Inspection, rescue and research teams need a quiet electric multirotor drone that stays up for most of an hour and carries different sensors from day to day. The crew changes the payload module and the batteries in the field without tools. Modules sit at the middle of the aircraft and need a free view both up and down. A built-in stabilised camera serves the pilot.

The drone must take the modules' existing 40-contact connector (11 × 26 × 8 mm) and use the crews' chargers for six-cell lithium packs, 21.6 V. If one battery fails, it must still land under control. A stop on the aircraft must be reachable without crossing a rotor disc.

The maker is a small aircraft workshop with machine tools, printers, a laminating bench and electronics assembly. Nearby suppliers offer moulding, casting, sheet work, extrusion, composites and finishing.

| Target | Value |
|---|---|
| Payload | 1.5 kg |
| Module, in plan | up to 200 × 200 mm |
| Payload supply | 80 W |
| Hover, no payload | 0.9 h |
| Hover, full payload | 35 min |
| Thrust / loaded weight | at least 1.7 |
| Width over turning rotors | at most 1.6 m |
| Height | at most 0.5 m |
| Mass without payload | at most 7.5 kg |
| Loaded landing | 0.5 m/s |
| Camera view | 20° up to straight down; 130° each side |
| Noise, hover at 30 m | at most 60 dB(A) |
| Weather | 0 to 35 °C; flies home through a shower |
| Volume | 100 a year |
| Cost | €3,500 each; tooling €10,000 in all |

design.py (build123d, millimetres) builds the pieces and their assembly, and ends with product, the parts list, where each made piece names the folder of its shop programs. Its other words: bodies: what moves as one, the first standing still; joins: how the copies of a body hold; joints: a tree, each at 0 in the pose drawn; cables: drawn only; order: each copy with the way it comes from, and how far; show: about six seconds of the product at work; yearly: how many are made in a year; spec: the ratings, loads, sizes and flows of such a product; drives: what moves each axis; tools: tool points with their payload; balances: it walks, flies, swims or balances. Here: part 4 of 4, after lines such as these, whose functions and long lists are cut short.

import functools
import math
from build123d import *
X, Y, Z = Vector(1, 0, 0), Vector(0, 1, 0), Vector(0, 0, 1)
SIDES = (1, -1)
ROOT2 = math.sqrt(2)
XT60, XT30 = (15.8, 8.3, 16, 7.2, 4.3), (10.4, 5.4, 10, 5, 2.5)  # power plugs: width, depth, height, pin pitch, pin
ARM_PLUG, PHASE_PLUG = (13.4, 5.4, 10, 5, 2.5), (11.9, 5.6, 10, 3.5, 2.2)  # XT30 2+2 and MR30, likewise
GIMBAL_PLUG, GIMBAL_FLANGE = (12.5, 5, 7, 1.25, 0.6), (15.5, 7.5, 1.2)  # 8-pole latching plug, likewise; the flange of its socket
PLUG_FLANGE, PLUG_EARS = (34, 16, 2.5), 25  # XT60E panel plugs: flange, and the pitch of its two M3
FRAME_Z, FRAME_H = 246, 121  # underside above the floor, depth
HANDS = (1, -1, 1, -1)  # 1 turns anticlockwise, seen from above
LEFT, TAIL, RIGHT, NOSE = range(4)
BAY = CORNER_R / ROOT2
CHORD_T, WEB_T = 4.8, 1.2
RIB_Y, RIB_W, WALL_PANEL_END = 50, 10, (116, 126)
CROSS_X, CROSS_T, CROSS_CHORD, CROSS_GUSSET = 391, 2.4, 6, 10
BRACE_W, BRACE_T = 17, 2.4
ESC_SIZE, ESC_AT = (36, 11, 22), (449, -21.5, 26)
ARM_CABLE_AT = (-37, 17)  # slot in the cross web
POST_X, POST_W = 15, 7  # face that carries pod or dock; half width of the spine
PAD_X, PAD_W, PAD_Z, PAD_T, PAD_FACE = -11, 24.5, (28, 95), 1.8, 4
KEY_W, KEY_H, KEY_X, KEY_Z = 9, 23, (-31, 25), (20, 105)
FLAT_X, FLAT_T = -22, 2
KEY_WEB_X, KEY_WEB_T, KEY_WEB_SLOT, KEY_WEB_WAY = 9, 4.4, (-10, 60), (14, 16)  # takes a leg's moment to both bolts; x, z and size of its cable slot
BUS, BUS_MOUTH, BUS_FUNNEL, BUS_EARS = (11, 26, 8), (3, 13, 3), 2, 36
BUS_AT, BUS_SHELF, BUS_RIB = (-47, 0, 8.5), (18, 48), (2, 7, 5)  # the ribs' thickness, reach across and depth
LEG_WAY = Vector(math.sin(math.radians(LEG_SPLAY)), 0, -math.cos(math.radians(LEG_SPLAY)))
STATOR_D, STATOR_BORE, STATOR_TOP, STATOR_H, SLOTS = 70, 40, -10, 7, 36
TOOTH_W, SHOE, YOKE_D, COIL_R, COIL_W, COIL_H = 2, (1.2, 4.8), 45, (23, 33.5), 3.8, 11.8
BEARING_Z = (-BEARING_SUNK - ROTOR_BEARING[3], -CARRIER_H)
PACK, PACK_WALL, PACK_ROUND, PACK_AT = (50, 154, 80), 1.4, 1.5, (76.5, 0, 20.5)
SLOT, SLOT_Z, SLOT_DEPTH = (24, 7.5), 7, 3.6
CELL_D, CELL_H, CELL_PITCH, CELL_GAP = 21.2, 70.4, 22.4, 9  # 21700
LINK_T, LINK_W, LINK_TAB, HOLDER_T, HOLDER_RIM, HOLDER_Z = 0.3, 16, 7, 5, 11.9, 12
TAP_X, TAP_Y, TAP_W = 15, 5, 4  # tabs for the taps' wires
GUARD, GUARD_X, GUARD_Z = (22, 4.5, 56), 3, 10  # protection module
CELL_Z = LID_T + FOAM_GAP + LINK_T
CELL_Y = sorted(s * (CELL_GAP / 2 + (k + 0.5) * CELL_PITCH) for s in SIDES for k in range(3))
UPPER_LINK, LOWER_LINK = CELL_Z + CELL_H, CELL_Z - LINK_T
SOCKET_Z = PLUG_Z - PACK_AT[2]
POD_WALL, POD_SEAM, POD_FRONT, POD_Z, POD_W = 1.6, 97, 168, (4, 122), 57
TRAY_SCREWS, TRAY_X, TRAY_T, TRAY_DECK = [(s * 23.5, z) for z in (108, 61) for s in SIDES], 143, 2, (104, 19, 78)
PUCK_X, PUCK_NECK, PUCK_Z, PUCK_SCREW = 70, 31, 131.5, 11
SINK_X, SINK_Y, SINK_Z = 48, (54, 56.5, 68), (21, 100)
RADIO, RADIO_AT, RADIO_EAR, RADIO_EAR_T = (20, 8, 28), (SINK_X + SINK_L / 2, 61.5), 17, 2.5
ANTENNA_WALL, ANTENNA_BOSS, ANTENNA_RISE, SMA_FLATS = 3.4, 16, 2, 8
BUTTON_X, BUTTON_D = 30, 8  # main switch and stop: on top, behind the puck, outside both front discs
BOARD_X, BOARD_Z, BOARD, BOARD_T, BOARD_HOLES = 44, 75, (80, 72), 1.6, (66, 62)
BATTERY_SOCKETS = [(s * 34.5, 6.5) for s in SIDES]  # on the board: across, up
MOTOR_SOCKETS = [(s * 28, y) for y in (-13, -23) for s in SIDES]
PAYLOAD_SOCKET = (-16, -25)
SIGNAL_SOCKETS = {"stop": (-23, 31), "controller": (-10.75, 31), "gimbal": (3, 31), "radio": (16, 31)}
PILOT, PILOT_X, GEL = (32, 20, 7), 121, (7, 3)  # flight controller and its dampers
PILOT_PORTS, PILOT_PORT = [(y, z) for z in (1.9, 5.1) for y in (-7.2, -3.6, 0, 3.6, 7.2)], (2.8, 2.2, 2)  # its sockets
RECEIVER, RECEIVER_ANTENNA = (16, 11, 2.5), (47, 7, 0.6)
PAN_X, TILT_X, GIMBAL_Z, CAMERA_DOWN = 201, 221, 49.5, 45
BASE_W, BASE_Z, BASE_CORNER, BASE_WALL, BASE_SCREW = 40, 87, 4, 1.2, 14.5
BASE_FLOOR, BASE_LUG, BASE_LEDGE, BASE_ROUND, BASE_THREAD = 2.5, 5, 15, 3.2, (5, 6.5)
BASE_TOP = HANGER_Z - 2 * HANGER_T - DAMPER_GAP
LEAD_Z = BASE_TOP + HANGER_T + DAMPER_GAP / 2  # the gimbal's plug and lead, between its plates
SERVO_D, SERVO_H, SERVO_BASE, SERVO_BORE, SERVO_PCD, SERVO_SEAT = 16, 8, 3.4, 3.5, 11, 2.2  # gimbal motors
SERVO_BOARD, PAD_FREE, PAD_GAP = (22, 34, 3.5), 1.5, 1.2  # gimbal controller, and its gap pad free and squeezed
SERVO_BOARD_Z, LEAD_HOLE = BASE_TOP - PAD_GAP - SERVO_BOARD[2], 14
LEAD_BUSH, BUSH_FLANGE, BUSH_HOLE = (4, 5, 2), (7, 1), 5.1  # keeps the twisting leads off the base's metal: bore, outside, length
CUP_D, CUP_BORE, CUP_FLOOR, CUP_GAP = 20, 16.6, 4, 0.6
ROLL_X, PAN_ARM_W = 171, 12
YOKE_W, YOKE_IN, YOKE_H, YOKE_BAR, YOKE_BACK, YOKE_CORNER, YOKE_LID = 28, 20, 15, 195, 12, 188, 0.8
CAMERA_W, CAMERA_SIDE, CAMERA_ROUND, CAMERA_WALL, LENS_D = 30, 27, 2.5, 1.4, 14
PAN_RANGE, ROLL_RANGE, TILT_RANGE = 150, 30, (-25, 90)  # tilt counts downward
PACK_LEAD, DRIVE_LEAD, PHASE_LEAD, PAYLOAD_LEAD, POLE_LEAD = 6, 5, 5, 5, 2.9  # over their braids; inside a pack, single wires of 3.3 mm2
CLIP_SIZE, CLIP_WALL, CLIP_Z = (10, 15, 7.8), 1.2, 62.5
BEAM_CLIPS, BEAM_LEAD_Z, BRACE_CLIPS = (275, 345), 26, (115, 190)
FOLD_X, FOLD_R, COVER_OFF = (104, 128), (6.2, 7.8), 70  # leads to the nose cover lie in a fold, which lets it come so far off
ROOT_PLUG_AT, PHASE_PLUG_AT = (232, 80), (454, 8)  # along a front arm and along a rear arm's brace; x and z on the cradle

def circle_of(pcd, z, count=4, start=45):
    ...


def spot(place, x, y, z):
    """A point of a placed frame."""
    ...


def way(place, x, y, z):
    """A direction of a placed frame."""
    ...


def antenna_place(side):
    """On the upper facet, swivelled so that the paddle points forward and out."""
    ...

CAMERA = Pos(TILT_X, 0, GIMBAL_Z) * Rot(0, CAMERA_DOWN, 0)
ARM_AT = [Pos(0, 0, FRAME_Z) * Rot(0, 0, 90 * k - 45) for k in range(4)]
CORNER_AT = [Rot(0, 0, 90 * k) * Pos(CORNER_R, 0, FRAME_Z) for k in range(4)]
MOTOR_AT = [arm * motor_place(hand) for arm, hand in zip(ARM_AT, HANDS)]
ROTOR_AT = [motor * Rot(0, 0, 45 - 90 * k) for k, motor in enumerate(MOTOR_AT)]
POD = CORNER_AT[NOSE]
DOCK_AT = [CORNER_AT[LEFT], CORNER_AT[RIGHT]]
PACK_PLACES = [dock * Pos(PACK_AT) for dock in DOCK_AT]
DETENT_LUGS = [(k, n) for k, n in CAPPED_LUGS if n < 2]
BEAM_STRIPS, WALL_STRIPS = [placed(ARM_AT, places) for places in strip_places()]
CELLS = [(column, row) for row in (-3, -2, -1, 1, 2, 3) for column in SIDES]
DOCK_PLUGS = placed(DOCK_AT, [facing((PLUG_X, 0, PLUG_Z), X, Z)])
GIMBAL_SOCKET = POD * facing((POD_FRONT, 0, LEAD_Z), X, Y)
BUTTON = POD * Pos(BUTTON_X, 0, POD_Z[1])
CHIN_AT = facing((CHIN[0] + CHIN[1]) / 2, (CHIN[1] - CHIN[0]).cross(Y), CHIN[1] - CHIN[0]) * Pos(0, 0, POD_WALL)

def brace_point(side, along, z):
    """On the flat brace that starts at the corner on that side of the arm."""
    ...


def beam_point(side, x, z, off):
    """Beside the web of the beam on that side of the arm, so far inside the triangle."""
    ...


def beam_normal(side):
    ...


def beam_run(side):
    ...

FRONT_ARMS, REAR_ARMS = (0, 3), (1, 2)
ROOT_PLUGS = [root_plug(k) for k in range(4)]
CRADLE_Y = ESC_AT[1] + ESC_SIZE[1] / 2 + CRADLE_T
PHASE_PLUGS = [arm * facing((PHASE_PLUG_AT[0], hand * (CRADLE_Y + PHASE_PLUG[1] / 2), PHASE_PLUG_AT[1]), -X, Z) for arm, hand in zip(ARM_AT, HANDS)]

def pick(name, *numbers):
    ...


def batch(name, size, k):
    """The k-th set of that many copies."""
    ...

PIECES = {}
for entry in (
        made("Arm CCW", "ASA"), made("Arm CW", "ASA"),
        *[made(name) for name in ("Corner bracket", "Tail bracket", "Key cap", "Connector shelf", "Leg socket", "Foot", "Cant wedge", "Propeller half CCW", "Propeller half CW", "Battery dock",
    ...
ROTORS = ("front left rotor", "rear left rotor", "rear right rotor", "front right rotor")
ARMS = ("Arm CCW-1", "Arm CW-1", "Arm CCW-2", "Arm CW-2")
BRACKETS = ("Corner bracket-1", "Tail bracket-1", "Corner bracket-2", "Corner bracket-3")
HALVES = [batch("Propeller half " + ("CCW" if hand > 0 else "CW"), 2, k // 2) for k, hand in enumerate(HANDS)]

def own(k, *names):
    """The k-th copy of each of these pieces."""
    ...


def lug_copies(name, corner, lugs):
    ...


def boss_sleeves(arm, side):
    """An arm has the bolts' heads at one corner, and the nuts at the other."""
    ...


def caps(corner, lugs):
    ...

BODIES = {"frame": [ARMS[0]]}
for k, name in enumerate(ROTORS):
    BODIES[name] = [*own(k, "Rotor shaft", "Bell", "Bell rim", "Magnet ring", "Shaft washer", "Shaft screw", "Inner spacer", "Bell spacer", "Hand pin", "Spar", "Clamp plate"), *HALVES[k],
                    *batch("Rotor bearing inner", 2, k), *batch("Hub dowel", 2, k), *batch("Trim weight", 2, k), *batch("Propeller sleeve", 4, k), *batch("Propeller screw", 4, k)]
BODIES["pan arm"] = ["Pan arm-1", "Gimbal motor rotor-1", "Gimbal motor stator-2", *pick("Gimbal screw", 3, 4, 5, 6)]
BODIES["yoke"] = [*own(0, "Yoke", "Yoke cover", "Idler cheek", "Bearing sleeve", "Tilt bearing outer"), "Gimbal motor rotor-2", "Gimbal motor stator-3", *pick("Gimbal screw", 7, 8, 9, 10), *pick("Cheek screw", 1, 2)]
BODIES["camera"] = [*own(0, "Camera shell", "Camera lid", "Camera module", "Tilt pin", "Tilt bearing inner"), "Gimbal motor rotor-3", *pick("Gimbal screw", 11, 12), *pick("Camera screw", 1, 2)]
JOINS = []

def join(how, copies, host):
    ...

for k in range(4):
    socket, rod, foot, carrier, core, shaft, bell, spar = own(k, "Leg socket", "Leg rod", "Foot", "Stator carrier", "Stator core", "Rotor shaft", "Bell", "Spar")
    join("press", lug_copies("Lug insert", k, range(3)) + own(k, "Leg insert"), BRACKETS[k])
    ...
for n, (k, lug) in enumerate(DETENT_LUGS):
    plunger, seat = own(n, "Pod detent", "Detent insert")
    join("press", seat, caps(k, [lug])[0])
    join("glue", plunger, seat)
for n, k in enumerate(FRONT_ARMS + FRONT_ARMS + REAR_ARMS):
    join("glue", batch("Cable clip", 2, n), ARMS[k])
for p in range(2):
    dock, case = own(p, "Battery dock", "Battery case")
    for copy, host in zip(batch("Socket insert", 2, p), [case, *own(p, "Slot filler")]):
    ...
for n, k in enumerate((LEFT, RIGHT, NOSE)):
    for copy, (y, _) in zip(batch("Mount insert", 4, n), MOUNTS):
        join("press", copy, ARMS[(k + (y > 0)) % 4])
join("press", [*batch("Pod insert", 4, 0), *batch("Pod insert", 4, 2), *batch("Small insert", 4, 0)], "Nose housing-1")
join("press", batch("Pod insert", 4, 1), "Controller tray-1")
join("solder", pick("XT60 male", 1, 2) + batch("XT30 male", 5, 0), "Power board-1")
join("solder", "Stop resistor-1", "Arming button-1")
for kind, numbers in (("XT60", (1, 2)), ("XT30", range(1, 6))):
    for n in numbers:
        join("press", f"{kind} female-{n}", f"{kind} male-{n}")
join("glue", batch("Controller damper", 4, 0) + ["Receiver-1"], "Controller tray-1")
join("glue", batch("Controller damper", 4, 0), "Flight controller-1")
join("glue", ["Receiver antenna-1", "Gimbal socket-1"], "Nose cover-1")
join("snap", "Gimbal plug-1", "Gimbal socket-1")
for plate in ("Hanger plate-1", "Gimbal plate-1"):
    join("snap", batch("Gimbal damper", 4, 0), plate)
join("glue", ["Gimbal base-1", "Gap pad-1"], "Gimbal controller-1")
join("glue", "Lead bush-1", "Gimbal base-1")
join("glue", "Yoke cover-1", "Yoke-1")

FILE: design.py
join("press", batch("Hanger nut", 4, 0), "Hanger plate-1")
join("glue", "Camera module-1", "Camera shell-1")
join("glue", "Tilt pin-1", "Camera lid-1")
join("glue", "Tilt bearing inner-1", "Tilt pin-1")
join("glue", "Bearing sleeve-1", "Idler cheek-1")


def put(copies, place=None, direction=Z, travel=20, **more):
    """A step of the order: the copies come from that direction of the placed frame."""
    step = {"put": [copies] if isinstance(copies, str) else list(copies), **more}
    return step if place is None else {**step, "from": list(way(place, *direction)), "travel": travel}


def group(name, steps, place, direction, travel):
    return [{"group": name, "steps": steps}, put("@" + name, place, direction, travel)]


def floating(plug, n, place, direction):
    """A plug that mates blind comes from one side of its web, and its sleeves, washers and screws from the other."""
    return [put(plug, place, direction, 30), *[put(batch(name, 2, n), place, -direction, 15) for name in ("Float sleeve", "Float washer", "Float screw")]]


# Strips are bonded with toughened methacrylate at 35 C, so that the plastic between them stays taut in warm weather
ORDER = []
for k, at in enumerate(ARM_AT):
    strips = zip(batch("Beam strip", 4, k) + batch("Wall strip", 2, k), BEAM_STRIPS[4 * k:4 * k + 4] + WALL_STRIPS[2 * k:2 * k + 2])
    arm = [put(ARMS[k]), *[put(strip, place, -Z, 10) for strip, place in strips], put(own(k, "Brace strip"), at, -Z, 10),
           put(boss_sleeves(k, 1), CORNER_AT[k], -Y), put(boss_sleeves(k, -1), CORNER_AT[k - 1], Y)]
    ORDER += group(f"arm {k + 1}", arm, at if k else None, X, 60)
for k, at in enumerate(CORNER_AT):
    bracket = [put(BRACKETS[k]), put(batch("Key sleeve", 2, k), at, Y), put(lug_copies("Lug insert", k, (0, 1)), at, -X), put(lug_copies("Lug insert", k, [2]) + own(k, "Leg insert"), at, X)]
    ORDER += group(f"bracket {k + 1}", bracket, at, -X, 80)
    ORDER += [put(batch("Corner washer", 2, k), at, -Y, 15), put(batch("Corner bolt", 2, k), path=[list(way(at, *-Y) * 55), list(Z * (FRAME_H + 10))]),
              put(batch("Corner washer", 2, k + 4), at, Y, 15), put(batch("Corner nut", 2, k), at, Y, 15)]
    for n, (corner, lug) in enumerate(DETENT_LUGS):
        if corner == k:
            ORDER += group(f"detent {n + 1}", [put(caps(k, [lug])), put(own(n, "Detent insert"), at, X), put(own(n, "Pod detent"), at, X)], at, -X, 30)
    if k == NOSE:
        ORDER += [put("Connector shelf-1", at, -X)]
    ORDER += [put(lug_copies("Lug screw", k, (0, 1)), at, -X, 30), put(caps(k, [2]) + own(k, "Leg socket"), at, X, 30), put(own(k, "Leg washer"), at, X),
              put(lug_copies("Lug screw", k, [2]) + own(k, "Leg screw"), at, X, 40), put(own(k, "Leg rod"), at, LEG_WAY, 40), put(own(k, "Foot"), at, LEG_WAY, 30)]
ORDER += floating("Payload connector-1", 2, POD, Z)
for k, at in enumerate(MOTOR_AT):
    upper, lower = zip(batch("Rotor bearing outer", 2, k), batch("Rotor bearing inner", 2, k))
    bell = [put(own(k, "Bell")), put(own(k, "Hand pin"), at, -Z), put(own(k, "Rotor shaft"), at, -Z, 30), put(own(k, "Bell spacer"), at, Z, 25), put(own(k, "Magnet ring"), at, Z), put(own(k, "Bell rim"), at, Z)]
    motor = [put(own(k, "Stator carrier")), put(lower, at, -Z), put(own(k, "Inner spacer"), at, Z), put(own(k, "Wave washer"), at, Z), put(upper, at, Z),
             put(own(k, "Stator core", "Stator winding"), at, -Z), *group(f"bell {k + 1}", bell, at, -Z, 30), put(own(k, "Shaft washer"), at, Z), put(own(k, "Shaft screw"), at, Z)]
    off_seat = beam_normal(-HANDS[k]) if k in FRONT_ARMS else Z
    ORDER += [put(own(k, "Cant wedge"), at, -Z), put(batch("Motor sleeve", 4, k), at, -Z), *group(f"motor {k + 1}", motor, at, -Z, 30),
              put(batch("Motor washer", 4, k), at, Z, 35), put(batch("Motor screw", 4, k), at, Z, 45), put(own(k, "Speed controller"), ARM_AT[k], Z, 45),
              put(own(k, "Motor socket"), ARM_AT[k], Z, 45), put(own(k, "Motor plug"), PHASE_PLUGS[k], -Z, 8),
              put(own(k, "Arm plug"), ARM_AT[k], off_seat),
              put(own(k, "Arm socket"), path=[list(way(ROOT_PLUGS[k], *Z) * ARM_PLUG[2]), list(way(ARM_AT[k], *off_seat) * 15), list(Z * (FRAME_H + 10))])]
for n, k in enumerate(FRONT_ARMS):
    ORDER += [put(batch("Cable clip", 2, n), ARM_AT[k], -X), put(batch("Cable clip", 2, n + 2), ARM_AT[k], beam_normal(-HANDS[k]))]
ORDER += [put(pick("Cable clip", 9, 10, 11, 12), POD, Z)] + [put(batch("Mount insert", 4, n), at, X, 40) for n, at in enumerate(DOCK_AT + [POD])]
# A dock's lead is threaded XT60 first, ahead of the thinner leads: through the dock, its own corner and the nose's, and later the pod's wall and the board's window
for p, at in enumerate(DOCK_AT):
    dock = [put(own(p, "Battery dock")), *floating(own(p, "Dock plug"), p, at, X)]
    ORDER += [*group(f"dock {p + 1}", dock, at, X, 30), put(batch("Mount screw", 4, p), at, X, 50)]

SINK = [put("Heat sink-1"), put("Radio-1", POD, -Y), put(pick("Radio screw", 1, 2), POD, -Y)]
POWER = [put("Power board-1"), put(pick("XT60 male", 1, 2) + batch("XT30 male", 5, 0), POD, X)]
HOUSING = [put("Nose housing-1"), put(batch("Pod insert", 4, 0), POD, X), put(batch("Pod insert", 4, 2), POD, X, 60), put(batch("Small insert", 4, 0), POD, Y),
           put("Positioning puck-1", POD, Z), put(pick("Puck screw", 1, 2), POD, -Z, 30),
           *[step for n, s in enumerate(SIDES) for step in (put(own(n, "Antenna socket"), POD * antenna_place(s), -Z, 15), put(own(n, "Antenna nut"), POD * antenna_place(s), Z, 15),
                                                          put(own(n, "Antenna"), POD * antenna_place(s), Z, 15))],
           put("Arming button-1", POD, Z), put("Button nut-1", POD, -Z, 15), put("Stop resistor-1", POD, -Z, 15), *group("radio", SINK, POD, Y, 30), put(batch("Sink screw", 4, 0), POD, Y, 25)]
TRAY = [put("Controller tray-1"), put(batch("Pod insert", 4, 1), POD, X), put(batch("Controller damper", 4, 0), POD, Z), put("Flight controller-1", POD, Z), put("Receiver-1", POD, -Z)]
COVER = [put("Nose cover-1"), put("Receiver antenna-1", POD, -X, 50), put("Gimbal socket-1", POD, -X, 80), *group("tray", TRAY, POD, -X, 60), put(batch("Cover screw", 4, 1), POD, X, 30)]


def servo(n):
    return own(n, "Gimbal motor stator", "Gimbal motor rotor")


GIMBAL = [put("Gimbal base-1"), put("Lead bush-1", POD, Z), put(servo(0), POD, -Z), put(batch("Gimbal screw", 2, 0), POD, Z),
          put("Pan arm-1", POD, -Z), put(batch("Gimbal screw", 2, 1), POD, -Z), put(servo(1), POD, X), put(batch("Gimbal screw", 2, 2), POD, -X),
          put("Yoke-1", POD, X), put(batch("Gimbal screw", 2, 3), POD, X, 25), put(servo(2), POD, -Y), put(batch("Gimbal screw", 2, 4), POD, Y), put("Yoke cover-1", POD, Y),
          put("Camera shell-1", POD, -Y), put(batch("Gimbal screw", 2, 5), POD, -Y, 35), put("Camera module-1", POD, -Y, 35), put("Camera lid-1", POD, -Y),
          put(pick("Camera screw", 1, 2), POD, -Y), put("Tilt pin-1", POD, -Y),
          put(own(0, "Tilt bearing outer", "Tilt bearing inner"), POD, -Y), put("Bearing sleeve-1", POD, -Y), put("Idler cheek-1", POD, -Y), put(pick("Cheek screw", 1, 2), POD, -Y),
          put("Gimbal controller-1", POD, Z), put("Gap pad-1", POD, Z), put("Gimbal plate-1", POD, Z), put(batch("Base screw", 4, 0), POD, Z), put(batch("Gimbal damper", 4, 0), POD, Z),
          *group("hanger", [put("Hanger plate-1"), put(batch("Hanger nut", 4, 0), POD, -Z)], POD, Z, 20)]
# The cover's leads are plugged in while it is held off the housing; the gimbal's plug goes in from outside, before the gimbal is lifted to its shelf
ORDER += [*group("nose housing", HOUSING, POD, X, 30), put(batch("Mount screw", 4, 2), POD, X, 90),
          *group("power board", POWER, POD, X, 60), put(batch("Board screw", 4, 0), POD, X, 60), put(pick("XT60 female", 1, 2) + batch("XT30 female", 5, 0), POD, X, 50),
          *group("nose cover", COVER, POD, X, COVER_OFF), put(batch("Cover screw", 4, 0), POD, X, 30),
          put("Gimbal plug-1", POD, X, 10), *group("gimbal", GIMBAL, POD, -Z, 15), put(batch("Shelf screw", 4, 0), POD, Z)]
# Socket, module and all their leads are soldered together before there is a cell near them; poles and taps are joined last, at the open ends of the stack
for p, at in enumerate(DOCK_AT):
    holders, links, inserts = batch("Cell holder", 2, p), batch("Cell link", 4, p), batch("Socket insert", 2, p)
    stack = [put(holders[0]), put(own(p, "Protection module", "Pack socket"), at, Z, 70), put(batch("Cell", len(CELLS), p), at, Z, 80), put(holders[1], at, Z),
             put(links[:2] + own(p, "Bridge link"), at, -Z), put(links[2:] + batch("End link", 2, p), at, Z)]
    filler = [put(own(p, "Slot filler")), put(inserts[1], at, -X)]
    lid = [put(own(p, "Battery lid")), put(f"Cell pad-{2 * p + 1}", at, Z)]
    pack = [put(own(p, "Battery case")), put(inserts[0], at, -X), put(f"Cell pad-{2 * p + 2}", at, -Z, 85), *group(f"cells {p + 1}", stack, at, -Z, 85),
            *group(f"filler {p + 1}", filler, at, -Z, 30), put(batch("Socket screw", 2, p), at, -X), put(own(p, "Balance socket"), at, -Y),
            *group(f"lid {p + 1}", lid, at, -Z, 20), put(batch("Lid screw", 6, p), at, -Z)]
    ORDER += [*group(f"pack {p + 1}", pack, at, X, 75), put(batch("Battery tie", 2, p), in_place="tied")]
for k, at in enumerate(ROTOR_AT):
    propeller = [put(HALVES[k][0]), put(own(k, "Spar") + batch("Hub dowel", 2, k), at, Y, 345), put(HALVES[k][1], at, Y, 345), put(batch("Propeller sleeve", 4, k), at, Z, 30),
                 put(own(k, "Clamp plate"), at, -Z, 65), *[put(weight, at, Y * -s) for weight, s in zip(batch("Trim weight", 2, k), SIDES)]]
    ORDER += [*group(f"propeller {k + 1}", propeller, at, -Z, 30), put(batch("Propeller screw", 4, k), at, -Z, 75)]

# Supply rails
#   21.6 V (18 to 25.2), 25 A in hover, 34 A with the payload, 114 A for seconds at full thrust: half from each pack, behind its protection module and fuse,
#     by XT60 and a 2.5 mm2 pair to the power board. There each pack has a meter for its own volts and amps, a switch that ramps the rail up in 40 ms, and an ideal diode
#     Disarmed, the diodes block: no pack charges the other, and an empty dock is dead. The flight controller arms only when both meters read over 21 V and within 0.3 V;
#     it then holds both diodes on both ways, so that braking returns to the cells: 22 A at most for a second, which lifts the rail of full packs to 25.9 V
#     A module opens only at a short circuit. If a pack runs low or gives under a quarter of the current, the flight controller keeps the other under 57 A and lands
#   21.6 V, 27 A peak to each speed controller: XT30 and a 1.3 mm2 pair, with a plug at the arm's root; its signal pair lies in the same braid and branches off
#     to the flight controller
#   21.6 V, 5 A fused: payload connector, in one multi-core lead with the bus's data pairs, which branch off likewise.   21.6 V, 1 A fused: radio and gimbal controller
#   5 V, 0.5 A: the board's converter, to the flight controller, which feeds puck and receiver. The same six-core lead has the meters' bus and a line to each diode
#   Each pack's five taps go to its protection module, and from there to the balance socket. The gimbal's video goes straight to the radio
# Wires have thin ETFE walls: 2.5 mm2 is 2.5 across, 1.3 mm2 is 2, and a braid adds 0.5 a side
# Rotor motors: three 1.3 mm2 phases from their speed controller by an MR30 plug, sensorless; a drive brakes with 10 A at most, into the other drives and the packs
# Gimbal motors, their encoders and the camera's inertial sensor: the gimbal controller, by fine leads through the hollow shafts.
#   Its supply, commands and video pass one 8-pole plug on the outside of the nose cover
# Links: control on 2.4 GHz, by the receiver's own antenna in the chin; video and telemetry on 5.8 GHz, by the two paddles
# Stop: the button, latched in, holds both packs' switches off with no software between; a broken lead leaves a flying machine on,
#   but the board then no longer reads the resistor across the button's contacts, and the flight controller won't arm.
#   The rotors are armed from the transmitter, whose kill channel stops them from afar
CABLES = []


def stop(place, point, direction, body="frame"):
    return [body, list(spot(place, *point)), list(way(place, *direction))]


def cable(d, *stops, finish="black rubber"):
    CABLES.append({"d": d, "finish": finish, "through": list(stops)})


def pins_of(kind):
    """How far the socket's solder pins end from the back of the plug that it sits in."""
    return 1.5 * kind[2] + 3


def out_of_pod(socket, kind, y, z, sag=0):
    """From a plug on the power board, round a wide loop, and back through the board's window and the corner."""
    tail = BOARD_X + BOARD_T + pins_of(kind)
    plug, lane = Vector(tail, socket[0], BOARD_Z + socket[1]), Vector(tail, y, z)
    across, r = (plug - lane - Z * sag).normalized(), max((plug - lane).length / 2, LOOP_R)
    swung = r > (plug - lane).length / 2
    back = lane + X * LOOP_REACH * swung
    return [stop(POD, plug, X), *[stop(POD, back + across * 2 * r, X)] * swung, stop(POD, back + (across + X) * r, -across), stop(POD, back, -X),
            stop(POD, (POST_X - PAD_FACE, y, z), -X)]


def along_wall(side, z):
    """From the nose, inside a front wall, to the corner on that side."""
    arm, corner = (ARM_AT[0], CORNER_AT[LEFT]) if side > 0 else (ARM_AT[3], CORNER_AT[RIGHT])
    return [stop(POD, (-WALL_LANE, side * LANE_Y, z), -X), stop(POD, (FLAT_X, side * (-FLAT_X - WALL_LANE), z), (-1, side, 0)),
            *[stop(arm, (BAY - CHORD_T / 2 - CLIP_MIDDLE, side * y, z), (0, side, 0)) for y in (-RIB_Y, RIB_Y)],
            stop(corner, (FLAT_X, side * (FLAT_X + WALL_LANE), z), (1, side, 0))]


def out_of_pad(corner, side):
    """Down through the notch in a pad's open underside."""
    return stop(corner, (PAD_X + PAD_T - 0.3, side * (PAD_W - PAD_T - DRIVE_LEAD / 2 - 0.7), PAD_Z[0] + 2), (-0.15, 0.1 * side, -1))


def from_board(name):
    return stop(POD, (BOARD_X + BOARD_T + 4.3, SIGNAL_SOCKETS[name][0], BOARD_Z + SIGNAL_SOCKETS[name][1]), X)


def port_y(column):
    return PILOT_PORTS[column + 2][0]


def port(column, row, direction=X):
    """One of the flight controller's sockets; columns count from the middle."""
    return stop(POD, (PILOT_BACK + PILOT_PORT[2], port_y(column), PORT_Z[row]), direction)


def fold(y, row):
    """A service loop over the flight controller: forward under the roof, back, and forward again at the height of a row of sockets. The rows nest."""
    (rear, front), (low, high) = FOLD_X, [r + way * (1 - row) * (PORT_Z[1] - PORT_Z[0]) for r, way in zip(FOLD_R, (1, -1))]
    z = PORT_Z[row] + 2 * low
    return [stop(POD, point, direction) for point, direction in (((rear - 12, y, z + 2 * high), X), ((front, y, z + 2 * high), X), ((front + high, y, z + high), -Z), ((front, y, z), -X),
                                                                 ((rear, y, z), -X), ((rear - low, y, z - low), -Z), ((rear, y, z - 2 * low), X))]


def folded_to(column, row):
    return [*fold(port_y(column), row), port(column, row)]


def gimbal_pin(y):
    return stop(GIMBAL_SOCKET, (y, 0, -GIMBAL_PLUG[2] - 3), Z)


def radio_top(x, direction=Z):
    return stop(POD, (RADIO_AT[0] + x, SINK_Y[0] - RADIO[1] + 2.5, RADIO_AT[1] + RADIO[2] / 2), direction)


def branch(x, side, z, column):
    """A signal lead leaves its braid, and rises between the lanes to the flight controller."""
    cable(1.2, stop(POD, (x, side * (LANE_Y - DRIVE_LEAD / 2 - 0.6), z), (1, -0.3 * side, 0.4)), stop(POD, (x + 12, side * min(abs(column), 1), LANE_Z[-1] + 5), (0.5, 0, 1.5)),
          stop(POD, (x + 18, port_y(column), PORT_Z[1] + 10), (0.3, 0, 1)), *folded_to(column, 0))


LANE_Y, LANE_Z = 5.5, (48.7, 54.2, 59.5, 65.3)  # beside a bracket's web: payload, front drive, rear drive, pack
LOOP_R, LOOP_REACH = 16, 25
CLIP_MIDDLE = (CLIP_SIZE[2] + CLIP_WALL) / 2
WALL_LANE = (CHORD_T / 2 + CLIP_MIDDLE) * ROOT2
PILOT_BACK, PORT_Z = PILOT_X - PILOT[0] / 2, [TRAY_DECK[2] + GEL[1] + z for _, z in PILOT_PORTS[::5]]
for n, side in enumerate(SIDES):
    dock, front, rear = DOCK_AT[n], FRONT_ARMS[n], REAR_ARMS[n]
    y, (_, front_z, rear_z, pack_z) = LANE_Y * side, LANE_Z
    cable(PACK_LEAD, *out_of_pod(BATTERY_SOCKETS[n], XT60, y, pack_z), *along_wall(side, pack_z), stop(dock, (-WALL_LANE, -y, pack_z), X),
          stop(dock, (KEY_WEB_X, -y, pack_z - 2), (1, 0, -0.3)), stop(DOCK_PLUGS[n], (0, 0, PLUG_FLANGE[2] - XT60[2] - 3), Z))
    cable(DRIVE_LEAD, *out_of_pod(MOTOR_SOCKETS[n + 2], XT30, y, front_z), stop(POD, (-1, 12 * side, front_z - 3.5), (-0.6, 0.65 * side, -0.5)), out_of_pad(POD, side),
          stop(POD, (-1, 38 * side, 12), (0.6, side, 0)), stop(ROOT_PLUGS[front], (0, 0, pins_of(ARM_PLUG)), -Z))
    cable(DRIVE_LEAD, *out_of_pod(MOTOR_SOCKETS[n], XT30, y, rear_z), *along_wall(side, rear_z), stop(dock, (4 - WALL_LANE, 4 * side, rear_z), (1, side, -0.15)),
          stop(dock, (-1.5, 15 * side, rear_z - 10), (-0.15, 0.5 * side, -1)), out_of_pad(dock, side), stop(dock, (-8, 32 * side, 11), (0.35, side, -0.65)),
          stop(ROOT_PLUGS[rear], (0, 0, pins_of(ARM_PLUG)), -Z))
    branch(BOARD_X + 4, side, rear_z, side)
    branch(BOARD_X + 8, side, front_z, 2 * side)
    # radio to antenna
    cable(1.2, radio_top(2 * side - 2), stop(POD, (RADIO_AT[0] + 2 - 2 * side, 19 + 19 * side, 97 + 3 * side), (0, side - 1, side + 1)), stop(POD * antenna_place(side), (0, 0, -ANTENNA_WALL - 6), Z))

for k, (arm, hand) in enumerate(zip(ARM_AT, HANDS)):
    if k in FRONT_ARMS:
        clips = [stop(arm, beam_point(-hand, x, BEAM_LEAD_Z, CLIP_MIDDLE), beam_run(-hand)) for x in BEAM_CLIPS]
    else:
        clips = [stop(arm, brace_point(hand, along, BRACE_T + CLIP_MIDDLE), (1, -hand, 0)) for along in BRACE_CLIPS]
    back = ESC_AT[0] - ESC_SIZE[0] / 2
    cable(DRIVE_LEAD, stop(ROOT_PLUGS[k], (0, 0, -3), -Z), *clips, stop(arm, (CROSS_X, hand * ARM_CABLE_AT[0], ARM_CABLE_AT[1]), X), stop(arm, (back, hand * (ESC_AT[1] - 2), ESC_AT[2] - 6), X))
    start, end = Vector(back, hand * (ESC_AT[1] - 2), ESC_AT[2] + 8), Vector(back, hand * (CRADLE_Y + PHASE_PLUG[1] / 2), PHASE_PLUG_AT[1])
    cable(PHASE_LEAD, stop(arm, start, -X), stop(arm, (start + end) / 2 - X * (end - start).length / 2, end - start), stop(PHASE_PLUGS[k], (0, 0, pins_of(PHASE_PLUG)), -Z))
    cable(PHASE_LEAD, stop(PHASE_PLUGS[k], (0, 0, -3), -Z), stop(MOTOR_AT[k], (4 - COIL_R[1], -10 * hand, STATOR_TOP + (COIL_H - STATOR_H) / 2), -Z))
cable(PAYLOAD_LEAD, *out_of_pod(PAYLOAD_SOCKET, XT30, LANE_Y, LANE_Z[0], sag=4), stop(POD, (-WALL_LANE, LANE_Y, LANE_Z[0]), -X),
      stop(POD, (FLAT_X, 9, LANE_Z[0]), (-1, 0.6, -0.1)), stop(POD, (KEY_X[0] - 2, 17, PAD_Z[0] + 4), -Z), stop(POD, Vector(BUS_AT) + (BUS[0] / 2, BUS[1] / 2 - 3, BUS[2] / 2), (-1, -0.6, -0.6)))
branch(BOARD_X + 12, 1, LANE_Z[0], 0)

BOARD_TOP, CONTROLLER_TOP = BOARD_Z + BOARD[1] / 2, BASE_TOP - PAD_GAP
cable(1.5, from_board("stop"), stop(POD, (BOARD_X + 11, SIGNAL_SOCKETS["stop"][0], BOARD_TOP), Z), stop(POD, (BOARD_X + 2, SIGNAL_SOCKETS["stop"][0], BOARD_TOP + 5), -X),
      stop(POD, (BUTTON_X + 2, -8, BOARD_TOP - 6), (-0.3, 1, -0.2)), stop(BUTTON, (0, 0, -11), Z))
cable(2, from_board("controller"), *folded_to(-1, 1))
cable(2, from_board("radio"), stop(POD, (RADIO_AT[0] - 8, 36, 103), (0, 1, -0.4)), radio_top(-8, -Z))
cable(2, stop(POD, (PUCK_X, 0, PUCK_Z), -Z), stop(POD, (PUCK_X, 0, POD_Z[1]), -Z), *folded_to(0, 1))
cable(1.5, radio_top(4), stop(POD, (RADIO_AT[0] + 4, 30, 102), (0, -1, 0.5)), *folded_to(2, 1))
cable(1.6, stop(POD, (PILOT_X - RECEIVER[0] / 2, -4, TRAY_DECK[2] - TRAY_T - 1.5), -X), stop(POD, (PILOT_BACK - 6, -10, TRAY_DECK[2] + 2), Z), port(-2, 1))
cable(1.2, stop(POD, (PILOT_X + RECEIVER[0] / 2, 0, TRAY_DECK[2] - TRAY_T - 1.5), X), stop(POD, (TRAY_X - 7, 0, 62), -Z), stop(POD * CHIN_AT, (0, 0, RECEIVER_ANTENNA[2]), (-1, 0, -0.5)))
# the gimbal's supply and video fold beside the flight controller, its commands stay in the cover, and its own two leads, supply and signals, have loops between the damper plates
for d, y, pin, start in ((2, 11.4, 1.5, [from_board("gimbal"), stop(POD, (PUCK_X + 8, 11.4, POD_Z[1] - 6), X)]), (1.2, 13.1, 4, [radio_top(8), stop(POD, (RADIO_AT[0] + 8, 32, 100), (0, -1, 0.6))])):
    cable(d, *start, *fold(y, 1), stop(POD, (FOLD_X[1] + 3, y, PORT_Z[1]), X), stop(POD, (TRAY_X, y - 0.5, (PORT_Z[1] + LEAD_Z) / 2), (0.4, -0.3, 1)), gimbal_pin(pin))
UNDER_FOLD = PORT_Z[1] + 2 * FOLD_R[0]
cable(1.2, port(1, 1, -X), *[stop(POD, (x, port_y(1), z), heading) for x, z, heading in ((FOLD_X[0], PORT_Z[1], -X), (FOLD_X[0] - FOLD_R[0], PORT_Z[1] + FOLD_R[0], Z), (FOLD_X[0], UNDER_FOLD, X),
                                                                                       (FOLD_X[1] + 6, UNDER_FOLD, X))], gimbal_pin(-2.5))
for side in SIDES:
    loop = [((PAN_X - 14, 2), (1, 0)), ((PAN_X - 7, 9), (0, 1)), ((PAN_X, 15), (1, 0)), ((PAN_X + 6, 9), (-0.3, -1))]
    cable(1.5, stop(GIMBAL_SOCKET, (2 * side, 0, GIMBAL_PLUG[2] / 2 + 3), Z), *[stop(POD, (x, side * y, LEAD_Z), (dx, side * dy, 0)) for (x, y), (dx, dy) in loop],
          stop(POD, (PAN_X + 2, 2 * side, CONTROLLER_TOP), -Z))
ARM_WAY_Z = BASE_Z - SERVO_H - 8


def down_pan_arm(a, b):
    """From the gimbal controller down the pan shaft and behind the pan arm; a and b are the lead's place in the bundle."""
    return [stop(POD, (PAN_X + b, a, SERVO_BOARD_Z), -Z), stop(POD, (PAN_X + b, a, BASE_Z - SERVO_H - CUP_FLOOR), -Z, "pan arm"),
            stop(POD, (PAN_X - 4.5, a, ARM_WAY_Z - b), -X, "pan arm"), stop(POD, (ROLL_X + 1, a, ARM_WAY_Z - b), -X, "pan arm"),
            stop(POD, (ROLL_X - CUP_FLOOR - 4.5 + b, a, GIMBAL_Z + 6), -Z, "pan arm"), stop(POD, (ROLL_X - CUP_FLOOR, a, GIMBAL_Z + b), X, "pan arm")]


def round_yoke(a, b):
    """Along the roll shaft and the yoke's groove to the tilt motor."""
    z = GIMBAL_Z + b
    return [stop(POD, (YOKE_CORNER - 2, a, z), X, "yoke"), stop(POD, (YOKE_CORNER + 3 - a, 5, z), Y, "yoke"), stop(POD, (YOKE_CORNER + 3 - a, YOKE_IN + 1, z), Y, "yoke"),
            stop(POD, (YOKE_BAR + 1, YOKE_IN + 5.5 + a, z), X, "yoke"), stop(POD, (TILT_X - 3.5, YOKE_IN + 5.5 + a, z), X, "yoke"), stop(POD, (TILT_X + a, YOKE_IN + 3, z), -Y, "yoke")]


# each gimbal motor has a lead for its phases and one for its encoder; the fifth in the bundle is the camera's
BUNDLE = [(p.X, p.Y) for p in circle_of(2, 0, count=5, start=36)]
for side, (a, b), (c, d) in zip(SIDES, (BUNDLE[0], BUNDLE[4]), (BUNDLE[1], BUNDLE[3])):
    cable(1, stop(POD, (PAN_X + 6 * side, 0, SERVO_BOARD_Z), -Z), stop(POD, (PAN_X + 1.6 * side, 0, BASE_Z + BASE_FLOOR + BUSH_FLANGE[1] + 0.5), (-side, 0, -2)), stop(POD, (PAN_X + side, 0, BASE_Z), -Z))
    cable(1, *down_pan_arm(a, b), stop(POD, (ROLL_X, a, GIMBAL_Z + b), X, "pan arm"))
    cable(1, *down_pan_arm(c, d), *round_yoke(c, d))
cable(1, *down_pan_arm(*BUNDLE[2]), *round_yoke(*BUNDLE[2]), stop(POD, (TILT_X, LENS_D / 2, GIMBAL_Z), -Y, "camera"))
# in a pack, poles and taps run from their tabs to the protection module, in the gap between the halves; the socket's leads bend away to its edge, and give as the cells settle
GUARD_TOP, GUARD_SIDE = GUARD_Z + GUARD[2], GUARD_X - GUARD[0] / 2
for at in PACK_PLACES:
    for side, colour in zip(SIDES, ("red rubber", "black rubber")):
        pin, x = SOCKET_Z + side * XT60[3] / 2, side * CELL_PITCH / 2
        cable(POLE_LEAD, stop(at, (x, side * 2.5, UPPER_LINK), (GUARD_X - side * 5, -side * 2.5, -9)), stop(at, (GUARD_X + 6 * side, 0, GUARD_TOP), (GUARD_X - side * 5, 0, -9)), finish=colour)
        cable(POLE_LEAD, stop(at, (XT60[2] / 2 + 3 - PLUG_FLANGE[2] - PACK[0] / 2, 0, pin), X), stop(at, (GUARD_SIDE, 0, pin + side * 10), (0.2, 0, side)), finish=colour)
        cable(0.8, stop(at, (side * TAP_X, side * (TAP_Y - 1), CELL_Z), Z), stop(at, (GUARD_X + 9 * side, 0, GUARD_Z), (-side, 0, 1)))
        cable(0.8, stop(at, (side * TAP_X, side * (1 - TAP_Y), UPPER_LINK), -Z), stop(at, (GUARD_X + 9.5 * side, -side * 1.4, GUARD_TOP + 3), -Z), stop(at, (GUARD_X + 9.5 * side, -side * 1.4, GUARD_TOP), -Z))
    cable(0.8, stop(at, (0, 0, CELL_Z), Z), stop(at, (0, 0, GUARD_Z), Z))
    # a ribbon along the side wall, to the balance socket
    wall, end, z = PACK[0] / 2 - PACK_WALL - 0.9, PACK_WALL + 1.3 - PACK[1] / 2, HOLDER_Z + 2 * HOLDER_T
    cable(0.9, stop(at, (0, end, SLOT_Z + SLOT[1] / 2), Z), stop(at, (CELL_PITCH / 2, end, z), X), *[stop(at, (wall, y, z), Y) for y in (CELL_Y[0], CELL_Y[2])],
          stop(at, (GUARD_X + GUARD[0] / 2, 0, z), -X))


def hinge(name, on, moves, place, point, axis, **more):
    return {"name": name, "type": "hinge", "on": on, "moves": moves, "at": list(spot(place, *point)), "axis": list(way(place, *axis)), **more}


def flying(turns, **gimbal):
    return {**{name: 360 * turns for name in ROTORS}, **gimbal}


product = {
    "name": "Modular quadcopter",
    "yearly": 100,
    "pieces": PIECES,
    "bodies": BODIES,
    "joins": JOINS,
    "joints": [*[hinge(name, "frame", name, at, (0, 0, BEARING_Z[0]), Z * hand) for name, at, hand in zip(ROTORS, MOTOR_AT, HANDS)],
               hinge("pan", "frame", "pan arm", POD, (PAN_X, 0, BASE_Z - SERVO_BASE), Z, range=[-PAN_RANGE, PAN_RANGE]),
               hinge("roll", "pan arm", "yoke", POD, (ROLL_X + SERVO_BASE, 0, GIMBAL_Z), X, range=[-ROLL_RANGE, ROLL_RANGE]),
               hinge("tilt", "yoke", "camera", POD, (TILT_X, 0, GIMBAL_Z), Y, range=[end - CAMERA_DOWN for end in TILT_RANGE])],
    # 150 rpm/V is 0.064 N m/A: 16 A lasting, 27 A peak. At 21.6 V a rotor reaches 2190 rpm and lifts 39 N; hover with the payload takes 0.86 N m
    "drives": [*[{"joint": name, "by": own(k, "Stator core", "Magnet ring"), "rated": 1.0, "peak": 1.7, "speed": 13140} for k, name in enumerate(ROTORS)],
               *[{"joint": name, "by": servo(n), "rated": 0.008, "peak": 0.015, "speed": 90} for n, name in enumerate(("pan", "roll", "tilt"))]],
    "tools": [{"on": BRACKETS[NOSE], "at": [0, 0, FRAME_Z + FRAME_H / 2], "payload_kg": 1.5},
              {"on": "Camera shell-1", "at": list(spot(POD * CAMERA, CAMERA_SIDE / 2, 0, 0)), "payload_kg": 0}],
    "balances": True,
    "cables": CABLES,
    "order": ORDER,
    "show": [{"move": flying(1, tilt=-CAMERA_DOWN), "seconds": 1.5, "steady": True},
             {"move": flying(3, pan=-80, roll=15, tilt=-10), "seconds": 1.5, "steady": True},
             {"move": flying(5, pan=80, roll=-15, tilt=40), "seconds": 1.5, "steady": True},
             {"move": flying(7, pan=0, roll=0, tilt=0), "seconds": 1.5, "steady": True}],
    # Loads: full thrust, and the moment of a landing at 0.5 m/s with the payload; standing, a foot carries a third of that
    "spec": {"grams": 5700, "volts": 21.6, "watts": 530, "run_hours": 0.9,
             "loads": [*[{"on": f"Stator carrier-{k + 1}", "newtons": 39, "way": list(way(at, 0, 0, 1))} for k, at in enumerate(MOTOR_AT)],
                       *[{"on": f"Foot-{k + 1}", "newtons": 58, "way": [0, 0, 1]} for k in range(4)]]},
}
